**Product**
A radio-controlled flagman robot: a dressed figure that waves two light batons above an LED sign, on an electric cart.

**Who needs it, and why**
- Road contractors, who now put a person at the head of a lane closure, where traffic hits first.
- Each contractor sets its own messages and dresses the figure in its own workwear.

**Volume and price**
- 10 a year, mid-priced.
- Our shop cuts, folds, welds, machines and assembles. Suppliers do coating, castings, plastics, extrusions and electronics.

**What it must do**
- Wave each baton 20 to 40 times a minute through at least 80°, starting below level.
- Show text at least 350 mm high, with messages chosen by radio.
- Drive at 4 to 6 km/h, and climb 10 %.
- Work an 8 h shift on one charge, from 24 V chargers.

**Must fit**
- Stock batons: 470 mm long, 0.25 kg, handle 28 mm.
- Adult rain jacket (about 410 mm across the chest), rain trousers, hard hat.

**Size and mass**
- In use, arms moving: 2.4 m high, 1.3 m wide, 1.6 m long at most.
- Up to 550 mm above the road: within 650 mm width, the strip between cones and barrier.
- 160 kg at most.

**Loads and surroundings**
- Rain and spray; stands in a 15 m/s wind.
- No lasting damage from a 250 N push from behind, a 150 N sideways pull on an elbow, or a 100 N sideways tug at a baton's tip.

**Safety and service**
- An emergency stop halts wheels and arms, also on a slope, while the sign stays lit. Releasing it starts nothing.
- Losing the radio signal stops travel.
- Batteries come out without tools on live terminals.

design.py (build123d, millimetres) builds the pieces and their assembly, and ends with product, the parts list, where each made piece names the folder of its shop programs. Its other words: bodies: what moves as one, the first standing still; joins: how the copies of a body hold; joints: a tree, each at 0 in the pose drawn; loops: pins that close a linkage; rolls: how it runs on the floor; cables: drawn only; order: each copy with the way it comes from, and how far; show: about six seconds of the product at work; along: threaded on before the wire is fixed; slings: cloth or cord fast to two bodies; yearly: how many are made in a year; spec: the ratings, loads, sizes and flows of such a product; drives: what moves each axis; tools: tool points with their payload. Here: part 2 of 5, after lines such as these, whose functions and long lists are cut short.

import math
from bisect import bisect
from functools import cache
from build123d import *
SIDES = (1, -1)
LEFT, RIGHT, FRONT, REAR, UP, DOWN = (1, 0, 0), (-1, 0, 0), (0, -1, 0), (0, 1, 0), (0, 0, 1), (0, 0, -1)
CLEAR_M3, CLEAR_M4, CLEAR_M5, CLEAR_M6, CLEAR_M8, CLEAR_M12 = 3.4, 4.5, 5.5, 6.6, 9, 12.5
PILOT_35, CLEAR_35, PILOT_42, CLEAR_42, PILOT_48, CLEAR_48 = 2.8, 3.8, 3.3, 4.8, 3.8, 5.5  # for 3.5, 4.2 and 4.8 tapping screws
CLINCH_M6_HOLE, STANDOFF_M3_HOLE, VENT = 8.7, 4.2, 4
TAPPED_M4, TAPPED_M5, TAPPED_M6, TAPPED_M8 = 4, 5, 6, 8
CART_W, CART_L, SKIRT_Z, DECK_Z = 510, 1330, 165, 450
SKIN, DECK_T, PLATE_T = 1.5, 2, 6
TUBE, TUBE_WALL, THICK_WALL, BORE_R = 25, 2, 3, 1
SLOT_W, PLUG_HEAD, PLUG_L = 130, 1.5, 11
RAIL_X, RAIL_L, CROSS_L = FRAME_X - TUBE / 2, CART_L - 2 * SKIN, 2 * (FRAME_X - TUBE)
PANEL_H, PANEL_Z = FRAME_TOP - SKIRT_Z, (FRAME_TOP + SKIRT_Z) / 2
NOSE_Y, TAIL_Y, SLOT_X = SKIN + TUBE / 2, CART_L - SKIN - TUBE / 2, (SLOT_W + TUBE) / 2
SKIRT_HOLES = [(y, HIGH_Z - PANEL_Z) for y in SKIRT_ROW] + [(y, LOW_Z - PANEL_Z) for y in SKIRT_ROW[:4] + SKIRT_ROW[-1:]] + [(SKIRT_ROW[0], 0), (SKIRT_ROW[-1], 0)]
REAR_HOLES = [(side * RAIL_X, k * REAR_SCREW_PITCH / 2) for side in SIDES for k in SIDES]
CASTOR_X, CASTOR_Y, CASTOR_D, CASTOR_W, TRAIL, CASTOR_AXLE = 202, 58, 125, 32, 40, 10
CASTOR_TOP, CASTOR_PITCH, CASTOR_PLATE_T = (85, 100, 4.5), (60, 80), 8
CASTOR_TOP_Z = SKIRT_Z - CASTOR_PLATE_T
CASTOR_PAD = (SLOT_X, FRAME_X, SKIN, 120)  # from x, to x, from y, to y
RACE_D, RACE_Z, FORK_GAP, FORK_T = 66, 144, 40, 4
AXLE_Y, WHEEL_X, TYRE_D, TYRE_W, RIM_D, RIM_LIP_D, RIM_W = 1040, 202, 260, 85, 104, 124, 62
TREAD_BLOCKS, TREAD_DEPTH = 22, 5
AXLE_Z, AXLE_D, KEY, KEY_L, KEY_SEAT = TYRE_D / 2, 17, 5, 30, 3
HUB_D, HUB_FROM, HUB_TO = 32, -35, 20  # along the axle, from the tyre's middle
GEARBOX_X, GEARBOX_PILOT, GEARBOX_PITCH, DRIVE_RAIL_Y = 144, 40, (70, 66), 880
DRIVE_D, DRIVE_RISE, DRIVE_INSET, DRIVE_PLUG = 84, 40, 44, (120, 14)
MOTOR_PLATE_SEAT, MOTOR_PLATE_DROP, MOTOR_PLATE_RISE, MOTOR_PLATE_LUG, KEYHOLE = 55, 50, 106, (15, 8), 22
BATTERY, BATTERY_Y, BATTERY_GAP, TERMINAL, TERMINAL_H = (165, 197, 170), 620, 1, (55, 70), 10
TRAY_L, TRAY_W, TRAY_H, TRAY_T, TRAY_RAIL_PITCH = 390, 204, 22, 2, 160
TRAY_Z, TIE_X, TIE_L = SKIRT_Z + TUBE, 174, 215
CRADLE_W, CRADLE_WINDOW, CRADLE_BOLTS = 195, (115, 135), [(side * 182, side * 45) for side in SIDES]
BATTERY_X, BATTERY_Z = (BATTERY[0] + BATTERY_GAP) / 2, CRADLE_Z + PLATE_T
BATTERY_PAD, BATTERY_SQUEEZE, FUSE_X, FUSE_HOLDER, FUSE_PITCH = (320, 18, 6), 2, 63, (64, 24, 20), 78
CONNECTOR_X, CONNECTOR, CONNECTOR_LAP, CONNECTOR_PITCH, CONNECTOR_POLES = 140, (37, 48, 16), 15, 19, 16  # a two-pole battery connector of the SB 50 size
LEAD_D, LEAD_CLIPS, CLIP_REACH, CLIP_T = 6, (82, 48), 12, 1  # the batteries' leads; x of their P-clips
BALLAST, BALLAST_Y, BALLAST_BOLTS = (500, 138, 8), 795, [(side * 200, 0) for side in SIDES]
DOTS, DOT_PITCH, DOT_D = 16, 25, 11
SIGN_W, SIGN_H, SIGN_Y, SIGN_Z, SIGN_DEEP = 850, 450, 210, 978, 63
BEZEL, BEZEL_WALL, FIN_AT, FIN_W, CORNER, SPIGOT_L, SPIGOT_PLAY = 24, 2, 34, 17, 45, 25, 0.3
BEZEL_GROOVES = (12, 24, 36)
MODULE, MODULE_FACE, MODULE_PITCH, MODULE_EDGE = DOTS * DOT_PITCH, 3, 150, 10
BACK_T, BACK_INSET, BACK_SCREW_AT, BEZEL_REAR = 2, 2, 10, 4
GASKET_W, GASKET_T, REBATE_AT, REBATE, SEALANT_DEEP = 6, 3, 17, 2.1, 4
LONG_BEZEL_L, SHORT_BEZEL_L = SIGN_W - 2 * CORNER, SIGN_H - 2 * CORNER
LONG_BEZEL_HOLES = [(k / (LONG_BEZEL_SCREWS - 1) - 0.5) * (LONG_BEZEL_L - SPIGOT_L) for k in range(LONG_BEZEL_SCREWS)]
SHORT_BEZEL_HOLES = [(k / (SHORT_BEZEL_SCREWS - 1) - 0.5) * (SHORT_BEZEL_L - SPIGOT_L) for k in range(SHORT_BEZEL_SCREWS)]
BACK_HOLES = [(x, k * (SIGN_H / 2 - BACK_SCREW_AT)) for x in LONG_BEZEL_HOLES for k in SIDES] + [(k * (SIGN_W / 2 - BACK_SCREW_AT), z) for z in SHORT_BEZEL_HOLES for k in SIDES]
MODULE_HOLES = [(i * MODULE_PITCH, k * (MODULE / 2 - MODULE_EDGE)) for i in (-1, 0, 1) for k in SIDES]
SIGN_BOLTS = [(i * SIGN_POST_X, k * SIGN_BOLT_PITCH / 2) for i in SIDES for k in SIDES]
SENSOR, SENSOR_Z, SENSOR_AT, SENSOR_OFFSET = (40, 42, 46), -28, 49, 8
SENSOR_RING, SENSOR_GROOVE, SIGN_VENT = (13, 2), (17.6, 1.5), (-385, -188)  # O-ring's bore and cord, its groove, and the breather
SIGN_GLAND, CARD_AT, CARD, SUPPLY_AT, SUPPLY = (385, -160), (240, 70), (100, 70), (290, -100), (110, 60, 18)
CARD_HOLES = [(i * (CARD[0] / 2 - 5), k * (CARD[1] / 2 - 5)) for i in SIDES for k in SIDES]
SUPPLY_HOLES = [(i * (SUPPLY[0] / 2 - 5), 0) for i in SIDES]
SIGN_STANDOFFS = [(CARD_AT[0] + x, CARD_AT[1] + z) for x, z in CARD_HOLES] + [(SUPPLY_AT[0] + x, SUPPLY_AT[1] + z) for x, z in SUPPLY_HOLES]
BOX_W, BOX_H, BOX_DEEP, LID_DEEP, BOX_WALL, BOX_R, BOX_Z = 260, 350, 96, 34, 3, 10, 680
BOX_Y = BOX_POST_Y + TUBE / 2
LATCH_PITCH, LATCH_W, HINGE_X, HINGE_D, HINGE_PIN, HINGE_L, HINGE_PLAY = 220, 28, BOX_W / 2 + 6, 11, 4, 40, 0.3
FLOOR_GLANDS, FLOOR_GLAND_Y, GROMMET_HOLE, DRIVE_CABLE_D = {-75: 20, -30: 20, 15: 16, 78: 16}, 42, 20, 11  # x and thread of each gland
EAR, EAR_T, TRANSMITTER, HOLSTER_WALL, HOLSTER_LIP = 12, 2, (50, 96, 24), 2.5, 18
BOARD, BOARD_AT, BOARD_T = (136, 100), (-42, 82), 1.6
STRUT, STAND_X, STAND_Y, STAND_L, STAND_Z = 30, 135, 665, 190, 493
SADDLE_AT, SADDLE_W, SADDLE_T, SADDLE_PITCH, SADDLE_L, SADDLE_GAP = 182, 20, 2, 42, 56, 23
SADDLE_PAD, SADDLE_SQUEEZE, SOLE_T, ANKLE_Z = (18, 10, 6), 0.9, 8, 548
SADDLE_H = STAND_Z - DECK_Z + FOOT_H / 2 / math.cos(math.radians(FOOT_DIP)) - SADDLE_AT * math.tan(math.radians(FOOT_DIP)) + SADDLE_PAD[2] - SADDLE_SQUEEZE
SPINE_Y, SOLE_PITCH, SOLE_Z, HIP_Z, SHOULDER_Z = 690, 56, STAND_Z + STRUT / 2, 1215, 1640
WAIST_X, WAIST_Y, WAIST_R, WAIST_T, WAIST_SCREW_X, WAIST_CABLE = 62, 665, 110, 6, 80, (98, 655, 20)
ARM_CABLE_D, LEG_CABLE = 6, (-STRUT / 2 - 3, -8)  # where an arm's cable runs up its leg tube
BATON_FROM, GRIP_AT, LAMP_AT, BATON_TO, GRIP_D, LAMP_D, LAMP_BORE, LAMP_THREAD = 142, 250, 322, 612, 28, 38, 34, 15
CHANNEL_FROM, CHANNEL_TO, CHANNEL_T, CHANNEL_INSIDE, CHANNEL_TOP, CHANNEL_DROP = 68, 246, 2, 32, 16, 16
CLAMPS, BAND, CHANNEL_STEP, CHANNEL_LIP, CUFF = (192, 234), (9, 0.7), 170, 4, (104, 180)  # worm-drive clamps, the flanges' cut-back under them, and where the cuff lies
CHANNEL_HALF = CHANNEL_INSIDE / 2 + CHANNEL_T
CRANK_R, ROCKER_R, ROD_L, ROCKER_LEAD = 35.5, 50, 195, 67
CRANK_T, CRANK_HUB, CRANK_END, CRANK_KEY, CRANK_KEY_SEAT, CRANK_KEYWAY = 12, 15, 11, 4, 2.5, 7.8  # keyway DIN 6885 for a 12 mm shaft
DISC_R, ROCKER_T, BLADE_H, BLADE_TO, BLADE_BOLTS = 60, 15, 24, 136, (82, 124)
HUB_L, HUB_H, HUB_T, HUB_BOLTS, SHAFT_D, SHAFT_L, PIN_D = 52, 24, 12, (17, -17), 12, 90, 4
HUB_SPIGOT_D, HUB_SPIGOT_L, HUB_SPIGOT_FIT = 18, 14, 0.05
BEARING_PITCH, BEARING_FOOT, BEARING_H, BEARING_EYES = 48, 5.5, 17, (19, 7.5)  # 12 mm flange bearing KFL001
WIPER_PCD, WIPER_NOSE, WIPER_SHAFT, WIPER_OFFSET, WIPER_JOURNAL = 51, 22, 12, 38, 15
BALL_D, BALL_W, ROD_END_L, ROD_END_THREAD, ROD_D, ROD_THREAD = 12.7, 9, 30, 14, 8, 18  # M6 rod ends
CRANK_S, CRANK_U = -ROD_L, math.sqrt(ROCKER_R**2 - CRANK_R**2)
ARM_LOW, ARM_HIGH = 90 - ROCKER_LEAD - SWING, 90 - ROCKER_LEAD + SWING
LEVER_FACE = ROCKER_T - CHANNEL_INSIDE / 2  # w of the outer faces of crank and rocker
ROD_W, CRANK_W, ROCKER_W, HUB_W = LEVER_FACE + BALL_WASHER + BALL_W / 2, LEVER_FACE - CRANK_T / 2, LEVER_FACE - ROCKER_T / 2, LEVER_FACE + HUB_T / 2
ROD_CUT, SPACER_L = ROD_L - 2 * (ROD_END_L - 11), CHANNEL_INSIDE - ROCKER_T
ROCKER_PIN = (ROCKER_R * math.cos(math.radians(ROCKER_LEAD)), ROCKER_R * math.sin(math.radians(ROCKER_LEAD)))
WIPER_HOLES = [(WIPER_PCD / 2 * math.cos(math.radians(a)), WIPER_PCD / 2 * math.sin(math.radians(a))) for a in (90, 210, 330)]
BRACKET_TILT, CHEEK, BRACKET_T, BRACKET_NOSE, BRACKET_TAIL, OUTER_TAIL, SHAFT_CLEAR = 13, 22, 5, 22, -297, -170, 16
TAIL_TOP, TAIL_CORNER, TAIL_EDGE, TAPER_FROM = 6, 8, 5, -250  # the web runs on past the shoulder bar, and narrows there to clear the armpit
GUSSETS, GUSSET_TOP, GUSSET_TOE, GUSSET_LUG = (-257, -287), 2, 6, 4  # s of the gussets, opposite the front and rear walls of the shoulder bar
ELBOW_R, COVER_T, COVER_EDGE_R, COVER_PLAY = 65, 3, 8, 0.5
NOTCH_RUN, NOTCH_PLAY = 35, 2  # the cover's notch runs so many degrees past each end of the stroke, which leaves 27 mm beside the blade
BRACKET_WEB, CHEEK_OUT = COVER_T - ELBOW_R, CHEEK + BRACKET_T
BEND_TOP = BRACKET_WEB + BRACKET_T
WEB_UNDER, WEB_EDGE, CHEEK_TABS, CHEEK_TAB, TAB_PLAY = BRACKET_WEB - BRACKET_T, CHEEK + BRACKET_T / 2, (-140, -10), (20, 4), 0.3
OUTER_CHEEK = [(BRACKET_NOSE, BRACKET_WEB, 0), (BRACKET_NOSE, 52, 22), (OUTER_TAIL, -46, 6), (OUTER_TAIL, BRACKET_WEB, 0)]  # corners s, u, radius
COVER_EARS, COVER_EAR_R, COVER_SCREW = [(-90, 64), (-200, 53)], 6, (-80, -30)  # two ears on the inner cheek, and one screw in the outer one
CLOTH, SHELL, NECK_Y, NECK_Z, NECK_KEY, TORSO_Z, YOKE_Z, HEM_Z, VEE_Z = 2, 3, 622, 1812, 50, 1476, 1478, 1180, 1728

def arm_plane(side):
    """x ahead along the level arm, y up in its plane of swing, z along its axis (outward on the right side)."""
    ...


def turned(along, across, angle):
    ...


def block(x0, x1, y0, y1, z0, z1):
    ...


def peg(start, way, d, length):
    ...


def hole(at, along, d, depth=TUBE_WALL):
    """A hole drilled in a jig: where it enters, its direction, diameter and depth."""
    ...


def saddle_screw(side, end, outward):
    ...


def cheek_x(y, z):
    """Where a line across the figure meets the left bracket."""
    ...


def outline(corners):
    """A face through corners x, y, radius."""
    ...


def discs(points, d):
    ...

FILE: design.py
def make_deck():
    with BuildPart() as part:
        with BuildSketch():
            RectangleRounded(CART_W, CART_L, 2, align=(Align.CENTER, Align.MIN))
            add(discs([saddle_screw(side, end, way) for side in SIDES for end in SIDES for way in SIDES], CLEAR_48), mode=Mode.SUBTRACT)
            add(discs([(x, BOX_Y + FLOOR_GLAND_Y) for x in FLOOR_GLANDS], GROMMET_HOLE), mode=Mode.SUBTRACT)
        extrude(amount=DECK_T)
    return part.part


def panel(width, height, thick, *drillings, radius=0):
    """A flat panel; each drilling is a list of points and their diameter."""
    with BuildPart() as part:
        with BuildSketch():
            RectangleRounded(width, height, radius) if radius else Rectangle(width, height)
            for points, d in drillings:
                add(discs(points, d), mode=Mode.SUBTRACT)
        extrude(amount=thick)
    return part.part


def make_side_skirt():
    return panel(RAIL_L, PANEL_H, SKIN, (SKIRT_HOLES, CLEAR_42), radius=1)


def make_front_panel():
    return panel((CART_W - SLOT_W) / 2, PANEL_H, SKIN, radius=1)


def make_rear_panel():
    return panel(CART_W, PANEL_H, SKIN, (REAR_HOLES, CLEAR_42), radius=1)


def make_ballast_shelf():
    """Welded across the bottom rails; two holes tapped M8 hold the loose plates"""
    return panel(*BALLAST, (BALLAST_BOLTS, TAPPED_M8), radius=4)


def make_ballast_plate():
    return panel(*BALLAST, (BALLAST_BOLTS, CLEAR_M8), radius=4)


CASTOR_HOLES = [(i * CASTOR_PITCH[0] / 2, k * CASTOR_PITCH[1] / 2) for i in SIDES for k in SIDES]
GEARBOX_HOLES = [(i * GEARBOX_PITCH[0] / 2, k * GEARBOX_PITCH[1] / 2) for i in SIDES for k in SIDES]
SOLE_HOLES = [(0, k * SOLE_PITCH / 2) for k in SIDES]


def make_castor_plate():
    """Drawn about the castor's swivel; four holes tapped M8 take the castor's bolts."""
    x0, x1, y0, y1 = CASTOR_PAD
    with BuildPart() as part:
        with BuildSketch():
            with Locations(((x0 + x1) / 2 - CASTOR_X, (y0 + y1) / 2 - CASTOR_Y)):
                RectangleRounded(x1 - x0, y1 - y0, 4)
            add(discs(CASTOR_HOLES, TAPPED_M8), mode=Mode.SUBTRACT)
        extrude(amount=CASTOR_PLATE_T)
    return part.part


def make_motor_plate():
    """Drawn about the axle, x rearward. It fits between two cross rails, its lugs stop under them, and the axle ties space the pair"""
    front, rear = DRIVE_RAIL_Y + TUBE / 2 - AXLE_Y, TAIL_Y - TUBE / 2 - AXLE_Y
    low, high, seat, (reach, lug) = SKIRT_Z - AXLE_Z, SKIRT_Z + TUBE - BORE_R - TUBE_WALL - AXLE_Z, MOTOR_PLATE_SEAT, MOTOR_PLATE_LUG
    with BuildPart() as part:
        with BuildSketch():
            add(outline([(front, low, 0), (front - reach, low, 0), (front - reach, low - lug, 3), (-seat, -MOTOR_PLATE_DROP, 15), (seat, -MOTOR_PLATE_DROP, 15),
                         (rear + reach, low - lug, 3), (rear + reach, low, 0), (rear, low, 0), (rear, high, 0),
                         (seat, MOTOR_PLATE_RISE, 15), (-seat, MOTOR_PLATE_RISE, 15), (front, high, 0)]))
            add(discs(GEARBOX_HOLES, CLEAR_M8) + discs([(0, 0)], GEARBOX_PILOT + 0.5), mode=Mode.SUBTRACT)
            Rectangle(KEYHOLE, MOTOR_PLATE_DROP, align=(Align.CENTER, Align.MAX), mode=Mode.SUBTRACT)
        extrude(amount=PLATE_T)
    return part.part


def make_sole_plate():
    """Closes a leg tube; two holes tapped M8"""
    with BuildPart() as part:
        with BuildSketch():
            SlotCenterToCenter(SOLE_PITCH, STRUT + 6, rotation=90)
            add(discs(SOLE_HOLES, TAPPED_M8), mode=Mode.SUBTRACT)
        extrude(amount=SOLE_T)
    return part.part


def u_section(inside, height, thick):
    """A folded U, open toward +y, its floor's underside on y = 0; the inner radius is one thickness."""
    half = inside / 2
    with BuildSketch() as sketch:
        add(outline([(-half - thick, height, 0), (-half - thick, 0, 2 * thick), (half + thick, 0, 2 * thick), (half + thick, height, 0)]))
        add(outline([(-half, height, 0), (-half, thick, thick), (half, thick, thick), (half, height, 0)]), mode=Mode.SUBTRACT)
    return sketch.sketch


def make_battery_tray():
    """Its lips guide the cradle, and keep the batteries from sliding fore and aft"""
    with BuildPart() as part:
        extrude(Plane.YZ * u_section(TRAY_W - 2 * TRAY_T, TRAY_H, TRAY_T), amount=TRAY_L / 2, both=True)
        with Locations(*CRADLE_BOLTS):
            Hole(CLEAR_M6 / 2)
    return part.part


CRADLE_HOLES = CRADLE_BOLTS + [(side * TIE_X, 0) for side in SIDES]


def make_battery_cradle():
    """Carries both batteries as one pack; tapped M6 for the tie rods, and for two bolts that lock it in the tray"""
    with BuildPart() as part:
        with BuildSketch():
            RectangleRounded(TRAY_L, CRADLE_W, 12)
            with GridLocations(2 * BATTERY_X, 1, 2, 1):
                RectangleRounded(*CRADLE_WINDOW, 12, mode=Mode.SUBTRACT)
            add(discs(CRADLE_HOLES, TAPPED_M6), mode=Mode.SUBTRACT)
        extrude(amount=PLATE_T)
    return part.part


def make_saddle():
    half, t = SADDLE_GAP / 2, SADDLE_T
    with BuildPart() as part:
        with BuildSketch(Plane.XZ):
            add(outline([(0, SADDLE_H, 0), (half, SADDLE_H, t), (half, 0, 2 * t), (SADDLE_L / 2, 0, 0), (SADDLE_L / 2, t, 0), (half + t, t, t),
                         (half + t, SADDLE_H + t, 2 * t), (0, SADDLE_H + t, 0)]))
            mirror(about=Plane.YZ)
        extrude(amount=SADDLE_W / 2, both=True)
        with Locations(*[(side * SADDLE_PITCH / 2, 0, 0) for side in SIDES]):
            Hole(CLEAR_48 / 2)
    return part.part


def make_waist_former():
    """Fills the trousers' waistband, and passes the spine and the arm cables"""
    x, y, d = WAIST_CABLE
    with BuildPart() as part:
        with BuildSketch():
            add(discs([(side * WAIST_X, 0) for side in SIDES], 2 * (WAIST_R - CLOTH) + 0.6))
            with Locations((0, SPINE_Y - WAIST_Y - STRUT / 2 - 7)):
                RectangleRounded(STRUT + 14, 2 * WAIST_R, 6, align=(Align.CENTER, Align.MIN), mode=Mode.SUBTRACT)
            add(discs([(side * WAIST_SCREW_X, SPINE_Y - WAIST_Y) for side in SIDES], CLEAR_48), mode=Mode.SUBTRACT)
            add(discs([(side * x, y - WAIST_Y) for side in SIDES], d), mode=Mode.SUBTRACT)
        extrude(amount=WAIST_T)
    return part.part


# ---------------------------------------------------------------- Arm mechanism


def lever(eyes):
    """The outline that lies round the eyes x, y, radius, given counter-clockwise."""
    corners = []
    for (x0, y0, r0), (x1, y1, r1) in zip(eyes, eyes[1:] + eyes[:1]):
        normal = math.atan2(y1 - y0, x1 - x0) - math.acos((r0 - r1) / math.hypot(x1 - x0, y1 - y0))
        corners += [(x + r * math.cos(normal), y + r * math.sin(normal)) for x, y, r in ((x0, y0, r0), (x1, y1, r1))]
    with BuildSketch() as sketch:
        Polygon(*corners, align=None)
        for x, y, r in eyes:
            with Locations((x, y)):
                Circle(r)
    return sketch.sketch


def on_cheek(y, z):
    """The same place in the bracket's own s and u."""
    point = arm_plane(1).to_local_coords(Vector(cheek_x(y, z), y, z))
    return turned(point.X, point.Y, BRACKET_TILT)


MOTOR_AT = turned(CRANK_S, CRANK_U, BRACKET_TILT)
TAIL_R = ELBOW_R + MOTOR_AT[1]
MOTOR_BOLTS = [turned(CRANK_S + s, CRANK_U + u, BRACKET_TILT) for s, u in WIPER_HOLES]
BEARING_BOLTS = [(0, k * BEARING_PITCH / 2) for k in SIDES]
SHOULDER_BORE = [(*on_cheek(SPINE_Y + i * (STRUT / 2 - TUBE_WALL), SHOULDER_Z + k * (STRUT / 2 - TUBE_WALL)), BORE_R) for i, k in ((1, 1), (-1, 1), (-1, -1), (1, -1))]


def cover_ears(grow=0):
    return [lever([(s, u, COVER_EAR_R + grow), (s, u - 2 * COVER_EAR_R, 2 * COVER_EAR_R + grow)]) for s, u in COVER_EARS]


def inner_cheek():
    """The cover's back wall. Its window matches the shoulder bar's bore, for the plug that locates and clocks it in welding."""
    with BuildSketch() as sketch:
        add(lever([(0, 0, ELBOW_R), (*MOTOR_AT, TAIL_R)]))
        add(lever([(*MOTOR_AT, TAIL_R), (BRACKET_TAIL + TAIL_CORNER, TAIL_TOP - TAIL_CORNER, TAIL_CORNER)]))
        with Locations((BRACKET_TAIL, BEND_TOP)):
            Rectangle(MOTOR_AT[0] - BRACKET_TAIL, TAIL_TOP - TAIL_CORNER - BEND_TOP, align=(Align.MIN, Align.MIN))
        add(cover_ears(2))
        with Locations((0, BEND_TOP)):
            Rectangle(4 * ROD_L, ELBOW_R, align=(Align.CENTER, Align.MAX), mode=Mode.SUBTRACT)
        add(outline(SHOULDER_BORE), mode=Mode.SUBTRACT)
        add(discs([(0, 0)], SHAFT_CLEAR) + discs([MOTOR_AT], WIPER_NOSE + 0.5) + discs(BEARING_BOLTS + MOTOR_BOLTS, CLEAR_M6), mode=Mode.SUBTRACT)
    return sketch.sketch


def web_cuts():
    """What is cut from the web's free edge, in s and w: the taper, and notches for the outer cheek's tabs and the gussets' lugs."""
    with BuildSketch() as sketch:
        Polygon((BRACKET_TAIL, TAIL_EDGE), (TAPER_FROM, TAIL_EDGE), (OUTER_TAIL, WEB_EDGE), (BRACKET_TAIL, WEB_EDGE), align=None)
        with Locations(*[(s, CHEEK) for s in CHEEK_TABS]):
            Rectangle(CHEEK_TAB[0] + TAB_PLAY, WEB_EDGE - CHEEK, align=(Align.CENTER, Align.MIN))
        with Locations(*[(s, TAIL_EDGE) for s in GUSSETS]):
            Rectangle(BRACKET_T + TAB_PLAY, 2 * (GUSSET_LUG + TAB_PLAY))
    return sketch.sketch


def make_right_arm_bracket():
    """The upper arm, folded to an L from the elbow to behind the shoulder bar: its cheek carries the gearmotor and a bearing, and its web the outer cheek"""
    t = BRACKET_T
    with BuildPart() as part:
        with BuildSketch(Plane.YZ.offset(BRACKET_TAIL)):
            add(outline([(BEND_TOP, -CHEEK, 0), (BRACKET_WEB, -CHEEK, t), (BRACKET_WEB, WEB_EDGE, 0), (WEB_UNDER, WEB_EDGE, 0), (WEB_UNDER, -CHEEK_OUT, 2 * t), (BEND_TOP, -CHEEK_OUT, 0)]))
        extrude(amount=BRACKET_NOSE - BRACKET_TAIL, dir=LEFT)
        extrude(inner_cheek().moved(Pos(0, 0, -CHEEK_OUT)), amount=t, dir=UP)
        extrude(Plane.XZ.offset(-BRACKET_WEB) * web_cuts(), amount=t, dir=FRONT, mode=Mode.SUBTRACT)
        add([peg((s, u, -CHEEK), DOWN, TAPPED_M4, t) for s, u in COVER_EARS], mode=Mode.SUBTRACT)
    return part.part


def make_left_arm_bracket():
    with BuildPart() as part:
        add(mirror(make_right_arm_bracket(), Plane.XY, mode=Mode.PRIVATE))
    return part.part


def make_outer_cheek():
    """Carries the outer bearing. It stands on the bracket's web, two tabs locate it there, and the weld fills the open corner"""
    with BuildPart() as part:
        with BuildSketch():
            add(outline(OUTER_CHEEK))
            with Locations(*[(s, BRACKET_WEB) for s in CHEEK_TABS]):
                Rectangle(*CHEEK_TAB, align=(Align.CENTER, Align.MAX))
            add(discs([(0, 0)], SHAFT_CLEAR) + discs(BEARING_BOLTS, CLEAR_M6) + discs([COVER_SCREW], TAPPED_M4), mode=Mode.SUBTRACT)
        extrude(amount=BRACKET_T / 2, both=True)
    return part.part


def make_shoulder_gusset():
    """Ties the bracket's web to its cheek where the shoulder bar meets it; x is u and y is w. A lug locates it, and it is welded on its rear face, clear of the cover"""
    relief, lug = BRACKET_T + 1, TAIL_EDGE - GUSSET_LUG
    with BuildPart() as part:
        with BuildSketch():
            add(outline([(GUSSET_TOP, -CHEEK, 0), (GUSSET_TOP, GUSSET_TOE - CHEEK, 3), (BRACKET_WEB / 2, TAIL_EDGE, 6), (BRACKET_WEB - GUSSET_LUG, TAIL_EDGE, 1),
                         (BRACKET_WEB - GUSSET_LUG, lug, 0), (BRACKET_WEB, lug, 0), (BRACKET_WEB, relief - CHEEK, 0), (BRACKET_WEB + relief, -CHEEK, 0)]))
        extrude(amount=BRACKET_T / 2, both=True)
    return part.part


def bearing_flange(grow=0):
    """A flange bearing's outline, its bolts along x."""
    middle, end = (radius + grow for radius in BEARING_EYES)
    with BuildSketch() as sketch:
        add(lever([(0, 0, middle), (BEARING_PITCH / 2, 0, end)]))
        mirror(about=Plane.YZ)
    return sketch.sketch


def make_right_arm_cover():
    """Shuts crank, rod and rocker in against the inner cheek, and carries the sleeve. The rocker's disc closes the notch that its blade swings in"""
    start, end = ARM_LOW + BRACKET_TILT - NOTCH_RUN, ARM_HIGH + BRACKET_TILT + NOTCH_RUN
    s0, s1, top = OUTER_TAIL - COVER_PLAY, BRACKET_NOSE + COVER_PLAY, CHEEK_OUT + COVER_T
    with BuildPart() as part:
        with BuildSketch(Plane.XY.offset(-CHEEK)):
            add(lever([(0, 0, ELBOW_R), (*MOTOR_AT, TAIL_R)]))
        extrude(amount=CHEEK + top)
        fillet(part.faces().sort_by(Axis.Z)[-1].edges(), COVER_EDGE_R)
        offset(amount=-COVER_T, openings=part.faces().sort_by(Axis.Z)[0])
        with BuildSketch(Plane.XY.offset(-CHEEK)):
            add(cover_ears())
            add(lever([(0, 0, ELBOW_R - COVER_T / 2), (*MOTOR_AT, TAIL_R - COVER_T / 2)]), mode=Mode.SUBTRACT)
        extrude(amount=COVER_T)
        with BuildSketch(Plane.XY.offset(-CHEEK)):
            Polygon((0, 0), *[turned(2 * ELBOW_R, 0, angle) for angle in (start, (start + end) / 2, end)], align=None)
        extrude(amount=CHEEK + LEVER_FACE + NOTCH_PLAY, mode=Mode.SUBTRACT)
        with BuildSketch(Plane.XZ.offset(-BEND_TOP - COVER_PLAY)):
            Polygon((TAPER_FROM, -CHEEK), (s1, -CHEEK), (s1, top), (s0, top), (s0, WEB_EDGE + 2 * COVER_PLAY), (TAPER_FROM, TAIL_EDGE + 2 * COVER_PLAY), align=None)
        extrude(amount=3 * BRACKET_T, dir=FRONT, mode=Mode.SUBTRACT)
        add(block(s0, s1, -ELBOW_R, 0, -CHEEK, CHEEK_OUT), mode=Mode.SUBTRACT)
        extrude(bearing_flange(1.5).moved(Location((0, 0, CHEEK_OUT), (0, 0, 90))), amount=COVER_T, dir=UP, mode=Mode.SUBTRACT)
        add([peg((s, u, -CHEEK), UP, CLEAR_M4, COVER_T) for s, u in COVER_EARS] + [peg((*COVER_SCREW, CHEEK_OUT), UP, CLEAR_M4, COVER_T)], mode=Mode.SUBTRACT)
    return part.part


def make_left_arm_cover():
    with BuildPart() as part:
        add(mirror(make_right_arm_cover(), Plane.XY, mode=Mode.PRIVATE))
    return part.part


CHANNEL_FLANGE = [(CHANNEL_FROM, CHANNEL_TOP - 2 * CHANNEL_T, 0), (CHANNEL_FROM, -CHANNEL_DROP, 6), (CHANNEL_STEP, -CHANNEL_DROP, 6),
                  (CHANNEL_STEP + CHANNEL_DROP - CHANNEL_LIP, -CHANNEL_LIP, 6), (CHANNEL_TO, -CHANNEL_LIP, 3), (CHANNEL_TO, CHANNEL_TOP - 2 * CHANNEL_T, 0)]


def make_arm_channel():
    """Open below; two clamps round its end draw the baton's handle against its web."""
    with BuildPart() as part:
        extrude(Plane((CHANNEL_FROM, CHANNEL_TOP, 0), (0, 0, 1), (1, 0, 0)) * u_section(CHANNEL_INSIDE, 2 * CHANNEL_T, CHANNEL_T), amount=CHANNEL_TO - CHANNEL_FROM, dir=LEFT)
        with BuildSketch(Plane.XY.offset(CHANNEL_INSIDE / 2), Plane.XY.offset(-CHANNEL_HALF)):
            add(outline(CHANNEL_FLANGE))
            add(discs([(r, 0) for r in BLADE_BOLTS], CLEAR_M6), mode=Mode.SUBTRACT)
        extrude(amount=CHANNEL_T, dir=UP)
    return part.part


def make_baton_clamp():
    """A worm-drive clamp as it lies round the handle and the channel; its screw lies toward -y."""
    (wide, thick), r, kink, bend = BAND, GRIP_D / 2, 0.1, 2 * CHANNEL_T
    lip, top = (kink - CHANNEL_LIP, CHANNEL_HALF - kink, kink), (CHANNEL_TOP - bend, CHANNEL_HALF - bend, bend)
    eyes = [(0, 0, r), *[(n, k * w, radius) for (n, w, radius), k in ((lip, -1), (top, -1), (top, 1), (lip, 1))]]
    with BuildPart() as part:
        with BuildSketch(Plane.YZ):
            for grow, mode in ((thick, Mode.ADD), (0, Mode.SUBTRACT)):
                add(lever([(n, w, radius + grow) for n, w, radius in eyes]), mode=mode)
        extrude(amount=wide / 2, both=True)
        add([block(-5.5, 5.5, -r - thick / 2, -r - 4, -7, 7), peg((0, -r - 6, -7), UP, 9, 14)])
        with BuildSketch(Plane.XY.offset(7)):
            with Locations((0, -r - 6)):
                RegularPolygon(3.5, 6, major_radius=False)
        extrude(amount=6)
    return part.part


HUB_R, HUB_CHAMFER = 5, 0.5


def make_arm_hub():
    """Pinned to the shaft. Its spigot centres the rocker and runs through it, so that the shaft meets one bore only; two bolts carry the torque"""
    with BuildPart() as part:
        with BuildSketch():
            RectangleRounded(HUB_L, HUB_H, HUB_R)
        extrude(amount=HUB_T / 2, both=True)
        with BuildSketch(Plane.XY.offset(HUB_T / 2)):
            Circle((HUB_SPIGOT_D - HUB_SPIGOT_FIT) / 2)
        extrude(amount=HUB_SPIGOT_L)
        chamfer(part.faces().sort_by(Axis.Z)[-1].edges(), HUB_CHAMFER)
        Hole(SHAFT_D / 2)
        chamfer(part.edges().filter_by(GeomType.CIRCLE).filter_by(lambda e: abs(e.radius - SHAFT_D / 2) < 0.01), HUB_CHAMFER)
        with Locations(*[(r, 0, 0) for r in HUB_BOLTS]):
            Hole(CLEAR_M6 / 2)
        with Locations(Plane.XZ):
            Hole(PIN_D / 2)
    return part.part


SHAFT_FIT, END_CHAMFER = 0.02, 0.8


def make_arm_shaft():
    """12 g6, with a cross hole for a spring pin"""
    with BuildPart() as part:
        Cylinder((SHAFT_D - SHAFT_FIT) / 2, SHAFT_L)
        chamfer(part.edges().filter_by(GeomType.CIRCLE), END_CHAMFER)
        with Locations(Plane((0, 0, HUB_W), z_dir=REAR)):
            Hole(PIN_D / 2)
    return part.part


ROCKER_TAPPED = [ROCKER_PIN, *[(r, 0) for r in HUB_BOLTS]]


def make_rocker():
    """A full disc, which offers a finger no edge, with a blade that carries the channel; reamed for the hub's spigot"""
    with BuildPart() as part:
        with BuildSketch() as shape:
            Circle(DISC_R)
            RectangleRounded(BLADE_TO, BLADE_H, 4, align=(Align.MIN, Align.CENTER))
            fillet(shape.vertices().filter_by_position(Axis.X, DISC_R / 2, DISC_R - 0.1), 3)
            add(discs([(0, 0)], HUB_SPIGOT_D) + discs(ROCKER_TAPPED, TAPPED_M6) + discs([(r, 0) for r in BLADE_BOLTS], CLEAR_M6), mode=Mode.SUBTRACT)
        extrude(amount=ROCKER_T / 2, both=True)
        chamfer(part.edges().filter_by(GeomType.CIRCLE).filter_by(lambda e: abs(e.radius - HUB_SPIGOT_D / 2) < 0.01), HUB_CHAMFER)
    return part.part


def crank_blank():
    with BuildPart() as part:
        with BuildSketch():
            add(lever([(0, 0, CRANK_HUB), (0, CRANK_R, CRANK_END)]))
        extrude(amount=CRANK_T / 2, both=True)
    return part.part


def make_crank():
    """Reamed and keyed for the gearmotor's shaft, with a set screw over the key; the keyway lies along x"""
    with BuildPart() as part:
        add(crank_blank())
        Hole(WIPER_SHAFT / 2)
        with Locations((0, CRANK_R)):
            Hole(TAPPED_M6 / 2)
        Box(CRANK_KEYWAY, CRANK_KEY, CRANK_T, align=(Align.MIN, Align.CENTER, Align.CENTER), mode=Mode.SUBTRACT)
        add(peg((0, 0, 0), LEFT, TAPPED_M5, CRANK_HUB + 1), mode=Mode.SUBTRACT)
    return part.part


SPACER_D, SPACER_BORE, SPACER_CHAMFER = 12, 6.5, 0.3


def make_channel_spacer():
    """Fills the channel beside the rocker's blade, so that the bolts clamp both flanges"""
    with BuildPart() as part:
        Cylinder(SPACER_D / 2, SPACER_L, align=(Align.CENTER, Align.CENTER, Align.MIN))
        chamfer(part.edges().filter_by(GeomType.CIRCLE), SPACER_CHAMFER)
        Hole(SPACER_BORE / 2)
    return part.part


ROD_M, ROD_NECK_D, ROD_NECK_L = 6, 4.6, 2


def make_link_rod():
    """M6 at both ends, each with a relief groove"""
    end, shoulder, r, neck = ROD_CUT / 2, ROD_CUT / 2 - ROD_THREAD, ROD_M / 2, ROD_NECK_D / 2
    with BuildPart() as part:
        with BuildSketch(Plane.XZ):
            Polygon((0, 0), (ROD_D / 2, 0), (ROD_D / 2, shoulder), (neck, shoulder), (neck, shoulder + ROD_NECK_L), (r, shoulder + ROD_NECK_L), (r, end - END_CHAMFER),
                    (r - END_CHAMFER, end), (0, end), align=None)
        revolve(axis=Axis.Z)
        mirror(about=Plane.XY)
    return part.part


# ---------------------------------------------------------------- Sign

# The frame's extrusion: x inward from the sign's edge, y rearward from its face
BEZEL_OUTLINE = [(0, 0), (BEZEL, 0), (BEZEL, FIN_AT), (BEZEL + FIN_W, FIN_AT), (BEZEL + FIN_W, FIN_AT + BEZEL_WALL), (BEZEL, FIN_AT + BEZEL_WALL),
                 (BEZEL, SIGN_DEEP - REBATE), (REBATE_AT, SIGN_DEEP - REBATE), (REBATE_AT, SIGN_DEEP), (0, SIGN_DEEP),
                 *[p for y in BEZEL_GROOVES[::-1] for p in ((0, y + 2), (0.7, y + 1.3), (0.7, y - 1.3), (0, y - 2))]]
BEZEL_CHAMBER = [(BEZEL_WALL + 0.5, BEZEL_WALL), (BEZEL - BEZEL_WALL, BEZEL_WALL), (BEZEL - BEZEL_WALL, SIGN_DEEP - BEZEL_REAR), (BEZEL_WALL + 0.5, SIGN_DEEP - BEZEL_REAR)]


def back_pilots(length, places):
    return [hole((BACK_SCREW_AT, SIGN_DEEP, length / 2 + at), FRONT, PILOT_42, BEZEL_REAR) for at in places]


BEZELS = {
    "Long bezel": (LONG_BEZEL_L, back_pilots(LONG_BEZEL_L, LONG_BEZEL_HOLES)
                   + [hole((SIGN_H / 2 - z, FIN_AT + BEZEL_WALL, LONG_BEZEL_L / 2 + side * MODULE / 2 + x), FRONT, CLEAR_M5, BEZEL_WALL) for side in SIDES for x, z in MODULE_HOLES[::2]]),
    "Right bezel": (SHORT_BEZEL_L, back_pilots(SHORT_BEZEL_L, SHORT_BEZEL_HOLES)),
    "Left bezel": (SHORT_BEZEL_L, back_pilots(SHORT_BEZEL_L, SHORT_BEZEL_HOLES) + [hole((0, SENSOR_AT, SHORT_BEZEL_L / 2 - SENSOR_Z), LEFT, CLEAR_M12, BEZEL)]),
}


def sawn_bezel(length, holes):
    with BuildPart() as part:
        with BuildSketch():
            Polygon(*BEZEL_OUTLINE, align=None)
            Polygon(*BEZEL_CHAMBER, align=None, mode=Mode.SUBTRACT)
        extrude(amount=length)
        for each in holes:
            add(peg(each["at"], each["along"], each["d"], each["depth"]), mode=Mode.SUBTRACT)
    return part.part


def make_long_bezel():
    return sawn_bezel(*BEZELS["Long bezel"])


def make_right_bezel():
    return sawn_bezel(*BEZELS["Right bezel"])


def make_left_bezel():
    return sawn_bezel(*BEZELS["Left bezel"])

def make_sign_corner():
    """Drawn from the sign's corner, z rearward; its two spigots enter the bezels on a smear of sealant, which isn't drawn"""
    inner, outer, wall = BEZEL_CHAMBER[0][0] + SPIGOT_PLAY, BEZEL - BEZEL_WALL - SPIGOT_PLAY, 3
    z0, z1, tip = BEZEL_WALL + SPIGOT_PLAY, SIGN_DEEP - BEZEL_REAR - SPIGOT_PLAY, CORNER + SPIGOT_L
    with BuildPart() as part:
        with BuildSketch():
            add(outline([(-1, -1, 5), (CORNER, -1, 0), (CORNER, BEZEL, 0), (BEZEL, BEZEL, 0), (BEZEL, CORNER, 0), (-1, CORNER, 0)]))
        extrude(amount=SIGN_DEEP)
        add(block(REBATE_AT, CORNER, REBATE_AT, CORNER, SIGN_DEEP - REBATE, SIGN_DEEP), mode=Mode.SUBTRACT)
        for swap in (1, -1):
            (xa, ya), (xb, yb) = (CORNER, inner)[::swap], (tip, outer)[::swap]
            add(block(xa, xb, ya, yb, z0, z1))
            chamfer(part.faces().sort_by(Axis.X if swap > 0 else Axis.Y)[-1].edges(), 1)
            (xa, ya), (xb, yb) = (inner + wall, inner + wall)[::swap], (tip, outer - wall)[::swap]
            add(block(xa, xb, ya, yb, z0 + wall, z1 - 11), mode=Mode.SUBTRACT)
            add(peg((*(CORNER + SPIGOT_L / 2, BACK_SCREW_AT)[::swap], z1), DOWN, PILOT_42, 11), mode=Mode.SUBTRACT)
    return part.part


def make_sign_back():
    return panel(SIGN_W - 2 * BACK_INSET, SIGN_H - 2 * BACK_INSET, BACK_T, (BACK_HOLES, CLEAR_42), (SIGN_BOLTS, CLINCH_M6_HOLE), (SIGN_STANDOFFS, STANDOFF_M3_HOLE),
                 ([SIGN_GLAND, SIGN_VENT], CLEAR_M12), radius=4)


def make_sign_gasket():
    """Foam tape in the frame's rebate, inside the back's screws"""
    inset = REBATE_AT + BEZEL - GASKET_W
    with BuildPart() as part:
        with BuildSketch():
            Rectangle(SIGN_W - inset, SIGN_H - inset)
            Rectangle(SIGN_W - inset - 2 * GASKET_W, SIGN_H - inset - 2 * GASKET_W, mode=Mode.SUBTRACT)
        extrude(amount=GASKET_T)
    return part.part


def make_module_sealant():
    """Fills the joints round and between the modules, which are wide enough to move 17 % in 40 K"""
    with BuildPart() as part:
        with BuildSketch(Plane.XY.offset(MODULE_FACE + 1)):
            Rectangle(SIGN_W - 2 * BEZEL, SIGN_H - 2 * BEZEL)
            with GridLocations(MODULE, 1, 2, 1):
                Rectangle(MODULE - MODULE_JOINT, MODULE - MODULE_JOINT, mode=Mode.SUBTRACT)
        extrude(amount=SEALANT_DEEP)
    return part.part


# LED module, z rearward from the sign's face
LOUVRE, LED_BOARD_AT, LED_BOARD_T, MODULE_WALL, MODULE_BOSS, MODULE_JOINT = 5, 12, 1.6, 2, 12, 4
MODULE_INSIDE = (MODULE - MODULE_JOINT) / 2 - MODULE_WALL
LED_BOARD_HALF = MODULE_INSIDE - 0.5


def make_module_frame():
    """The black moulding: a shaded cell for each dot, and six inserts behind."""
    size, half = MODULE - MODULE_JOINT, DOT_PITCH / 2 - 2
    dots = GridLocations(DOT_PITCH, DOT_PITCH, DOTS, DOTS).local_locations

    def cell(x, y, _):
        (x0, x1), (y0, y1) = ((max(c - half, -MODULE_INSIDE), min(c + half, MODULE_INSIDE)) for c in (x, y))
        return Wire.make_polygon([(x0, y0), (x1, y0), (x1, y1), (x0, y1)])

    cells, windows = [cell(*dot.position) for dot in dots], [Wire.make_circle(DOT_D / 2 + 0.3).moved(dot) for dot in dots]
    with BuildPart() as part:
        for openings, z0, z1 in ((cells, MODULE_FACE, MODULE_FACE + LOUVRE), (windows, MODULE_FACE + LOUVRE, LED_BOARD_AT)):
            extrude(Face(Wire.make_rect(size, size), openings).moved(Pos(0, 0, z0)), amount=z1 - z0, dir=UP)
        with BuildSketch(Plane.XY.offset(LED_BOARD_AT)):
            Rectangle(size, size)
            Rectangle(size - 2 * MODULE_WALL, size - 2 * MODULE_WALL, mode=Mode.SUBTRACT)
        extrude(amount=FIN_AT - LED_BOARD_AT)
        with BuildSketch(Plane.XY.offset(FIN_AT)):
            with Locations(*MODULE_HOLES):
                Rectangle(MODULE_BOSS, MODULE_BOSS + 2)
            add(discs(MODULE_HOLES, 4), mode=Mode.SUBTRACT)
        extrude(amount=-12)
    return part.part


MODULE_SOCKETS = {"data in": (-150, 70), "data out": (150, 70), "power": (0, -70)}


def make_module_board():
    """256 red and green dots in front; drivers, ribbon headers and a power plug behind."""
    back = LED_BOARD_AT + LED_BOARD_T
    with BuildPart() as part:
        with BuildSketch(Plane.XY.offset(LED_BOARD_AT)):
            Rectangle(2 * LED_BOARD_HALF, 2 * LED_BOARD_HALF)
        extrude(amount=LED_BOARD_T)
        with BuildSketch(Plane.XY.offset(LED_BOARD_AT)):
            with GridLocations(DOT_PITCH, DOT_PITCH, DOTS, DOTS):
                Circle(DOT_D / 2)
        extrude(amount=MODULE_FACE + 1 - LED_BOARD_AT)
        with BuildSketch(Plane.XY.offset(back)):
            with GridLocations(90, 140, 4, 3):
                Rectangle(14, 8)
        extrude(amount=2)
        with BuildSketch(Plane.XY.offset(back)):
            with Locations(*MODULE_SOCKETS.values()):
                Rectangle(10, 26)
        extrude(amount=9)
    return part.part


def make_message_card():
    with BuildPart() as part:
        add(panel(*CARD, BOARD_T, (CARD_HOLES, CLEAR_M3), radius=3))
        add([block(-12, 8, -10, 10, BOARD_T, 4), block(26, 36, -13, 13, BOARD_T, 10), block(-20, 0, 22, 32, BOARD_T, 11)])
    return part.part


def make_sign_converter():
    long, wide, high = SUPPLY
    with BuildPart() as part:
        add(panel(long, wide, EAR_T, (SUPPLY_HOLES, CLEAR_M3), radius=3))
        add(block(11 - long / 2, long / 2 - 11, -wide / 2, wide / 2, EAR_T, high))
    return part.part


def make_light_sensor():
    """Drawn from the face that it stands on; its hollow M12 stem points to -z, with an O-ring's groove round it."""
    deep, high, out = SENSOR
    with BuildPart() as part:
        with BuildSketch():
            with Locations((-SENSOR_OFFSET, 0)):
                RectangleRounded(deep, high, 10)
        extrude(amount=out)
        fillet(part.faces().sort_by(Axis.Z)[-1].edges(), 4)
        add(peg((-SENSOR_OFFSET, 0, out - 1), UP, 16, 1), mode=Mode.SUBTRACT)
        add(peg((0, 0, 0), UP, *SENSOR_GROOVE), mode=Mode.SUBTRACT)
        add(peg((0, 0, SENSOR_GROOVE[1]), DOWN, 12, SENSOR_GROOVE[1] + BEZEL + 9))
        add(peg((0, 0, 0), DOWN, 6, BEZEL + 9), mode=Mode.SUBTRACT)
    return part.part


def make_o_ring(bore, cord):
    with BuildPart() as part:
        Torus((bore + cord) / 2, cord / 2)
    return part.part


def make_vent_plug():
    """Breathes through a membrane under its cap, and lets water out; its M12 stem points to -z."""
    with BuildPart() as part:
        with BuildSketch():
            RegularPolygon(8.5, 6, major_radius=False)
        extrude(amount=3)
        add(peg((0, 0, 3), UP, 17, 5))
        fillet(part.faces().sort_by(Axis.Z)[-1].edges(), 2)
        add(peg((0, 0, 0), DOWN, 12, 10))
        add(peg((0, 0, 2), DOWN, 7, 12), mode=Mode.SUBTRACT)
    return part.part


# ---------------------------------------------------------------- Castors, drives and batteries


def make_castor_top():
    with BuildPart() as part:
        add(panel(*CASTOR_TOP, (CASTOR_HOLES, CLEAR_M8), radius=10).moved(Pos(0, 0, CASTOR_TOP_Z - CASTOR_TOP[2])))
        add(peg((0, 0, RACE_Z + 0.1), UP, RACE_D, CASTOR_TOP_Z - CASTOR_TOP[2] - RACE_Z))
        add(peg((0, 0, RACE_Z - 7), UP, 19.9, 8))
        add(peg((0, 0, RACE_Z - 9.1), UP, 34, 3))
    return part.part


def make_castor_fork():
    """The wheel trails toward +x, under the brake pedal; z = 0 is the road."""
    axle, crown = CASTOR_D / 2, RACE_Z - 6
    with BuildPart() as part:
        with BuildSketch(Plane.XZ.offset(FORK_GAP / 2), Plane.XZ.offset(-FORK_GAP / 2 - FORK_T)):
            Polygon((-28, RACE_Z), (-26, RACE_Z - 16), (TRAIL - 11, axle - 9), (TRAIL + 14, axle + 3), (28, RACE_Z - 16), (28, RACE_Z), align=None)
            with Locations((TRAIL, axle)):
                Circle(14.5)
        extrude(amount=FORK_T, dir=FRONT)
        add(peg((0, 0, crown), UP, RACE_D + 8, RACE_Z - crown))
        add(peg((0, 0, crown), UP, 20, RACE_Z - crown), mode=Mode.SUBTRACT)
        with BuildSketch(Plane.XZ):
            Polygon((28, crown), (36, crown - 9), (66, crown - 11), (80, crown - 16), (92, crown - 12), (91, crown - 9), (80, crown - 13), (66, crown - 8), (38, crown - 6),
                    (30, crown + 3), align=None)
        extrude(amount=12, both=True)
        add(peg((TRAIL, FORK_GAP / 2 + FORK_T, axle), FRONT, CASTOR_AXLE, FORK_GAP + 2 * FORK_T))
        for side in SIDES:
            with BuildSketch(Plane.XZ.offset(side * (FORK_GAP / 2 + FORK_T))):
                with Locations((TRAIL, axle)):
                    RegularPolygon(8, 6, major_radius=False)
            extrude(amount=side * 7)
    return part.part


CASTOR_CORE_D = 92


def make_castor_core():
    r, half, hub = CASTOR_CORE_D / 2, CASTOR_W / 2, FORK_GAP / 2 - 0.2
    with BuildPart() as part:
        with BuildSketch(Plane.XZ):
            Polygon((CASTOR_AXLE / 2 + 0.05, 0), (r, 0), (r, half), (r - 6, half), (r - 9, half - 4), (32, half - 4), (30, half), (20, half + 2), (9, half + 2), (9, hub),
                    (CASTOR_AXLE / 2 + 0.05, hub), align=None)
        revolve(axis=Axis.Z)
        mirror(about=Plane.XY)
    return part.part


def make_castor_tread():
    with BuildPart() as part:
        with BuildSketch(Plane.XZ):
            add(outline([(CASTOR_CORE_D / 2, -CASTOR_W / 2, 0), (CASTOR_D / 2, -CASTOR_W / 2, 8), (CASTOR_D / 2, CASTOR_W / 2, 8), (CASTOR_CORE_D / 2, CASTOR_W / 2, 0)]))
        revolve(axis=Axis.Z)
    return part.part


def make_tyre():
    """Block tread: a middle rib, and staggered notches in both shoulders."""
    r, half, bead = TYRE_D / 2, TYRE_W / 2, RIM_W / 2 - 2
    with BuildPart() as part:
        with BuildSketch(Plane.XZ):
            add(outline([(RIM_D / 2, -bead, 0), (RIM_LIP_D / 2, -bead, 0), (RIM_LIP_D / 2 + 14, -half, 25), (r, -half, 24),
                         (r, half, 24), (RIM_LIP_D / 2 + 14, half, 25), (RIM_LIP_D / 2, bead, 0), (RIM_D / 2, bead, 0)]))
        revolve(axis=Axis.Z)
        for side in SIDES:
            with BuildSketch(Plane.XZ):
                Polygon((r + 1, side * 6), (r - TREAD_DEPTH, side * 6), (r - TREAD_DEPTH - 3, side * (half - 15)), (r - 24, side * (half - 4)), (r - 28, side * (half + 1)),
                        (r + 1, side * (half + 1)), align=None)
            gap = extrude(amount=6, both=True, mode=Mode.PRIVATE)
            add([gap.moved(Rot(0, 0, (k + side / 4) * 360 / TREAD_BLOCKS)) for k in range(TREAD_BLOCKS)], mode=Mode.SUBTRACT)
    return part.part


def make_rim():
    """Two pressed halves bolted round a keyed hub; z points outward."""
    r, lip, half, bead = RIM_D / 2, RIM_LIP_D / 2, RIM_W / 2, RIM_W / 2 - 2
    with BuildPart() as part:
        with BuildSketch(Plane.XZ):
            Polygon((AXLE_D / 2 + 0.02, HUB_FROM), (HUB_D / 2, HUB_FROM), (HUB_D / 2, -2), (r - 6, -2), (r - 2, -8), (r - 2, -half), (lip, -half), (lip, -bead), (r, -bead),
                    (r, bead), (lip, bead), (lip, half), (r - 2, half), (r - 2, 8), (r - 6, 2), (HUB_D / 2, 2), (HUB_D / 2, HUB_TO), (AXLE_D / 2 + 0.02, HUB_TO), align=None)
        revolve(axis=Axis.Z)
        add(block(0, AXLE_D / 2 + KEY - KEY_SEAT + 0.3, -KEY / 2 - 0.01, KEY / 2 + 0.01, HUB_FROM, HUB_TO), mode=Mode.SUBTRACT)
        with BuildSketch():
            with PolarLocations(33, 4, 45):
                RegularPolygon(6.5, 6, major_radius=False)
        extrude(amount=8, both=True)
    return part.part


def make_left_drive():
    """Right-angle gearmotor with brake and release lever; z along the output, from the mounting face; x rearward"""
    axis = (DRIVE_RISE, -DRIVE_INSET)
    with BuildPart() as part:
        with BuildSketch():
            add(outline([(-50, -46, 14), (50, -46, 14), (50, 74, 8), (-50, 74, 14)]))
        extrude(amount=-80)
        add(peg((0, 0, 0), UP, GEARBOX_PILOT, PLATE_T + 2))
        for x, d, length in ((50, DRIVE_D - 8, 14), (64, DRIVE_D, 138), (202, DRIVE_D - 10, 42)):
            add(peg((x, *axis), LEFT, d, length))
        add(block(226, 230, DRIVE_RISE - DRIVE_D / 2 - 22, DRIVE_RISE, -DRIVE_INSET - 7, -DRIVE_INSET + 7))
        add(block(DRIVE_PLUG[0] - 20, DRIVE_PLUG[0] + 20, DRIVE_RISE, DRIVE_RISE + DRIVE_D / 2 + DRIVE_PLUG[1], -DRIVE_INSET - 15, -DRIVE_INSET + 15))
        add([peg((x, y, 0), DOWN, 8, 16) for x, y in GEARBOX_HOLES], mode=Mode.SUBTRACT)
        add(peg((0, 0, PLATE_T + 2), DOWN, 20.06, 50), mode=Mode.SUBTRACT)
        add(peg((0, 0, -28), DOWN, 40, 12.2), mode=Mode.SUBTRACT)
    return part.part


def make_right_drive():
    with BuildPart() as part:
        add(mirror(make_left_drive(), Plane.YZ, mode=Mode.PRIVATE))
    return part.part


WHEEL_OUT = WHEEL_X - GEARBOX_X
KEY_AT_Z = WHEEL_OUT + (HUB_FROM + HUB_TO) / 2
AXLE_THREAD = (WHEEL_OUT + HUB_TO - 1, WHEEL_OUT + HUB_TO + 20)


def make_drive_shaft():
    with BuildPart() as part:
        for z0, z1, d in ((-40.1, -28.1, 39.8), (-28.1, WHEEL_OUT + HUB_FROM, 20), (WHEEL_OUT + HUB_FROM, AXLE_THREAD[0], AXLE_D), (*AXLE_THREAD, 12)):
            add(peg((0, 0, z0), UP, d, z1 - z0))
        with BuildSketch(Plane.YZ.offset(AXLE_D / 2 - KEY_SEAT)):
            with Locations((0, KEY_AT_Z)):
                SlotOverall(KEY_L, KEY, rotation=90)
        extrude(amount=KEY, mode=Mode.SUBTRACT)
    return part.part


def make_wheel_key():
    with BuildPart() as part:
        with BuildSketch(Plane.YZ):
            SlotOverall(KEY_L, KEY, rotation=90)
        extrude(amount=KEY)
    return part.part


def make_battery():
    with BuildPart() as part:
        with BuildSketch():
            RectangleRounded(BATTERY[0] - 2, BATTERY[1] - 2, 5)
        extrude(amount=BATTERY[2] - 24)
        fillet(part.faces().sort_by(Axis.Z)[0].edges(), 3)
        with BuildSketch(Plane.XY.offset(BATTERY[2] - 24)):
            RectangleRounded(*BATTERY[:2], 6)
        extrude(amount=24)
        for k in SIDES:
            add(peg((TERMINAL[0], k * TERMINAL[1], BATTERY[2]), UP, 16, TERMINAL_H - 4))
            with BuildSketch(Plane.XY.offset(BATTERY[2] + TERMINAL_H - 4)):
                with Locations((TERMINAL[0], k * TERMINAL[1])):
                    RegularPolygon(5, 6, major_radius=False)
            extrude(amount=4)
    return part.part


def make_pad(long, wide, thick):
    return panel(long, wide, thick, radius=1)


def make_terminal_boot():
    """A rubber cap on a battery's post; the lead leaves toward -x"""
    with BuildPart() as part:
        Cylinder(10.5, TERMINAL_H + LEAD_D + 3, align=(Align.CENTER, Align.CENTER, Align.MIN))
        fillet(part.faces().sort_by(Axis.Z)[-1].edges(), 2)
        add([peg((0, 0, 0), UP, 15.6, TERMINAL_H + LEAD_D + 1), peg((0, 0, TERMINAL_H + LEAD_D / 2), RIGHT, LEAD_D + 0.5, 12)], mode=Mode.SUBTRACT)
    return part.part


def make_battery_fuse():
    """A bolt-down fuse in its covered holder"""
    long, wide, high = FUSE_HOLDER
    with BuildPart() as part:
        add(panel(FUSE_PITCH + EAR, wide - 8, EAR_T, ([(k * FUSE_PITCH / 2, 0) for k in SIDES], CLEAR_42), radius=3))
        add(panel(long, wide, high, radius=4))
    return part.part


def make_battery_socket():
    """The half of the battery connector that is screwed to the clamp bar, drawn about its screws; its mate comes from +y"""
    wide, long, high = CONNECTOR
    with BuildPart() as part:
        add(panel(wide, long, high, ([(k * CONNECTOR_PITCH / 2, 0) for k in SIDES], CLEAR_35), radius=2))
        add(block(-wide, wide, long / 2 - CONNECTOR_LAP, long, high / 2, high), mode=Mode.SUBTRACT)
    return part.part


def make_battery_plug():
    wide, long, high = CONNECTOR
    with BuildPart() as part:
        add(panel(wide, long, high, radius=2))
        add(block(-wide, wide, -long, CONNECTOR_LAP - long / 2, 0, high / 2), mode=Mode.SUBTRACT)
    return part.part


def make_lead_clip():
    """A lined P-clip, drawn about its screw; the lead runs along y"""
    r = LEAD_D / 2 + 2
    with BuildPart() as part:
        with BuildSketch(Plane.XZ):
            with Locations((CLIP_REACH, r)):
                Circle(r)
            Polygon((-6, 0), (CLIP_REACH, 0), (CLIP_REACH, CLIP_T), (-6, CLIP_T), align=None)
            add(discs([(CLIP_REACH, r)], LEAD_D), mode=Mode.SUBTRACT)
        extrude(amount=6, both=True)
        Hole(CLEAR_42 / 2)
    return part.part


def make_ankle_tie():
    """A cable tie round a leg tube and the arm's cable"""
    r, c = BORE_R + TUBE_WALL, STRUT / 2 - BORE_R - TUBE_WALL
    with BuildPart() as part:
        with BuildSketch():
            for grow, mode in ((1.2, Mode.ADD), (0, Mode.SUBTRACT)):
                add(lever([(c, -c, r + grow), (c, c, r + grow), (-c, c, r + grow), (*LEG_CABLE, ARM_CABLE_D / 2 + grow), (-c, -c, r + grow)]), mode=mode)
        extrude(amount=4.8)
        add(block(-3, 3, STRUT / 2 + 0.6, STRUT / 2 + 5, -1, 5.8))
    return part.part


# ---------------------------------------------------------------- Bought parts of the arms

WIPER_PLUG = (16, -30, -60)
WIPER_SEAT = CRANK_W - CRANK_T / 2 + CHEEK_OUT


def make_right_wiper_motor():
    """Cast gear case on three bosses, cover with the home contacts and plug, worm barrel and motor can; z = 0 is its seat"""
    worm = (-WIPER_OFFSET, -32)
    with BuildPart() as part:
        add([peg((x, y, 0), DOWN, 13, 16) for x, y in WIPER_HOLES] + [peg((0, 0, BRACKET_T + 2), DOWN, WIPER_NOSE, 22)])
        add([peg((0, 0, -15), DOWN, 80, 30), peg((0, 0, -45), DOWN, 70, 7)])
        add([peg((worm[0], y, worm[1]), FRONT, d, length) for y, d, length in ((36, 24, 78), (-42, 62, 8), (-50, 58, 72), (-122, 22, 6))])
        add(block(WIPER_PLUG[0] - 11, WIPER_PLUG[0] + 11, WIPER_PLUG[1], WIPER_PLUG[1] + 24, -52, WIPER_PLUG[2] - 5))
        add([peg((x, y, 0), DOWN, 6, 13) for x, y in WIPER_HOLES], mode=Mode.SUBTRACT)
        add([peg((0, 0, BRACKET_T + 2), DOWN, WIPER_JOURNAL + 0.06, 30), peg((0, 0, -24), DOWN, 56, 14.2)], mode=Mode.SUBTRACT)
    return part.part


def make_left_wiper_motor():
    with BuildPart() as part:
        add(mirror(make_right_wiper_motor(), Plane.XZ, mode=Mode.PRIVATE))
    return part.part


def make_wiper_shaft():
    """The worm wheel and its output shaft, whose keyway faces +x."""
    with BuildPart() as part:
        for z0, z1, d in ((-38.1, -24.1, 55), (-24.1, WIPER_SEAT, WIPER_JOURNAL), (WIPER_SEAT, WIPER_SEAT + CRANK_T, WIPER_SHAFT)):
            add(peg((0, 0, z0), UP, d, z1 - z0))
        chamfer(part.faces().sort_by(Axis.Z)[-1].edges(), 0.5)
        add(block(WIPER_SHAFT / 2 - CRANK_KEY_SEAT, WIPER_SHAFT, -CRANK_KEY / 2, CRANK_KEY / 2, WIPER_SEAT, WIPER_SEAT + CRANK_T), mode=Mode.SUBTRACT)
    return part.part


def make_crank_key():
    with BuildPart() as part:
        Box(CRANK_KEY, CRANK_KEY, CRANK_T, align=(Align.MIN, Align.CENTER, Align.CENTER))
    return part.part


INSERT_D, SET_SCREW_Z = 19, BEARING_H - 3


def make_bearing_housing():
    with BuildPart() as part:
        with BuildSketch():
            add(bearing_flange())
            add(discs([(k * BEARING_PITCH / 2, 0) for k in SIDES], 7), mode=Mode.SUBTRACT)
        extrude(amount=BEARING_FOOT)
        add(peg((0, 0, 0), UP, 34, 11))
        add([peg((0, 0, 0), UP, INSERT_D + 0.06, 11), peg((0, 0, 3), UP, 24.06, 5)], mode=Mode.SUBTRACT)
    return part.part


def make_bearing_ring():
    with BuildPart() as part:
        add([peg((0, 0, 1), UP, INSERT_D, BEARING_H - 1), peg((0, 0, 3.05), UP, 24, 4.9)])
        Hole(SHAFT_D / 2)
        add(peg((0, 0, SET_SCREW_Z), REAR, 4, INSERT_D), mode=Mode.SUBTRACT)
    return part.part


def make_rod_end():
    """Its shank points along +x."""
    with BuildPart() as part:
        Cylinder(9, 6.75)
        add([peg((7.5, 0, 0), LEFT, 6.5, 3), peg((10.5, 0, 0), LEFT, 9, ROD_END_L - 10.5)])
        with BuildSketch(Plane.YZ.offset(ROD_END_L)):
            RegularPolygon(5, 6, major_radius=False)
        extrude(amount=-6)
        Sphere(BALL_D / 2 + 0.03, mode=Mode.SUBTRACT)
        add(peg((ROD_END_L, 0, 0), RIGHT, 6, ROD_END_THREAD), mode=Mode.SUBTRACT)
    return part.part


def make_rod_ball():
    with BuildPart() as part:
        Sphere(BALL_D / 2)
        Box(BALL_D + 1, BALL_D + 1, BALL_W, mode=Mode.INTERSECT)
        Hole(3.01)
    return part.part


# ---------------------------------------------------------------- Control box; y runs from its back toward the lid

LATCH_Z = [k * LATCH_PITCH / 2 for k in SIDES]
LUG_OUT, LUG_BACK, LUG_LID = 5, 22, 10
LATCH_PIVOT = (-BOX_W / 2 - LUG_OUT, BOX_DEEP - LUG_BACK)


def tub(y0, y1, grow=0):
    """A rounded shell, closed at y0 and open at y1."""
    way = math.copysign(1, y1 - y0)
    with BuildPart() as part:
        with BuildSketch(Plane.XZ.offset(-y0)):
            RectangleRounded(BOX_W + 2 * grow, BOX_H + 2 * grow, BOX_R + grow)
        extrude(amount=abs(y1 - y0), dir=(0, way, 0))
        fillet(part.faces().sort_by(Axis.Y)[0 if way > 0 else -1].edges(), 3)
        with BuildSketch(Plane.XZ.offset(-y0 - way * BOX_WALL)):
            RectangleRounded(BOX_W - 2 * BOX_WALL, BOX_H - 2 * BOX_WALL, BOX_R - BOX_WALL)
        extrude(amount=abs(y1 - y0), dir=(0, way, 0), mode=Mode.SUBTRACT)
    return part.part
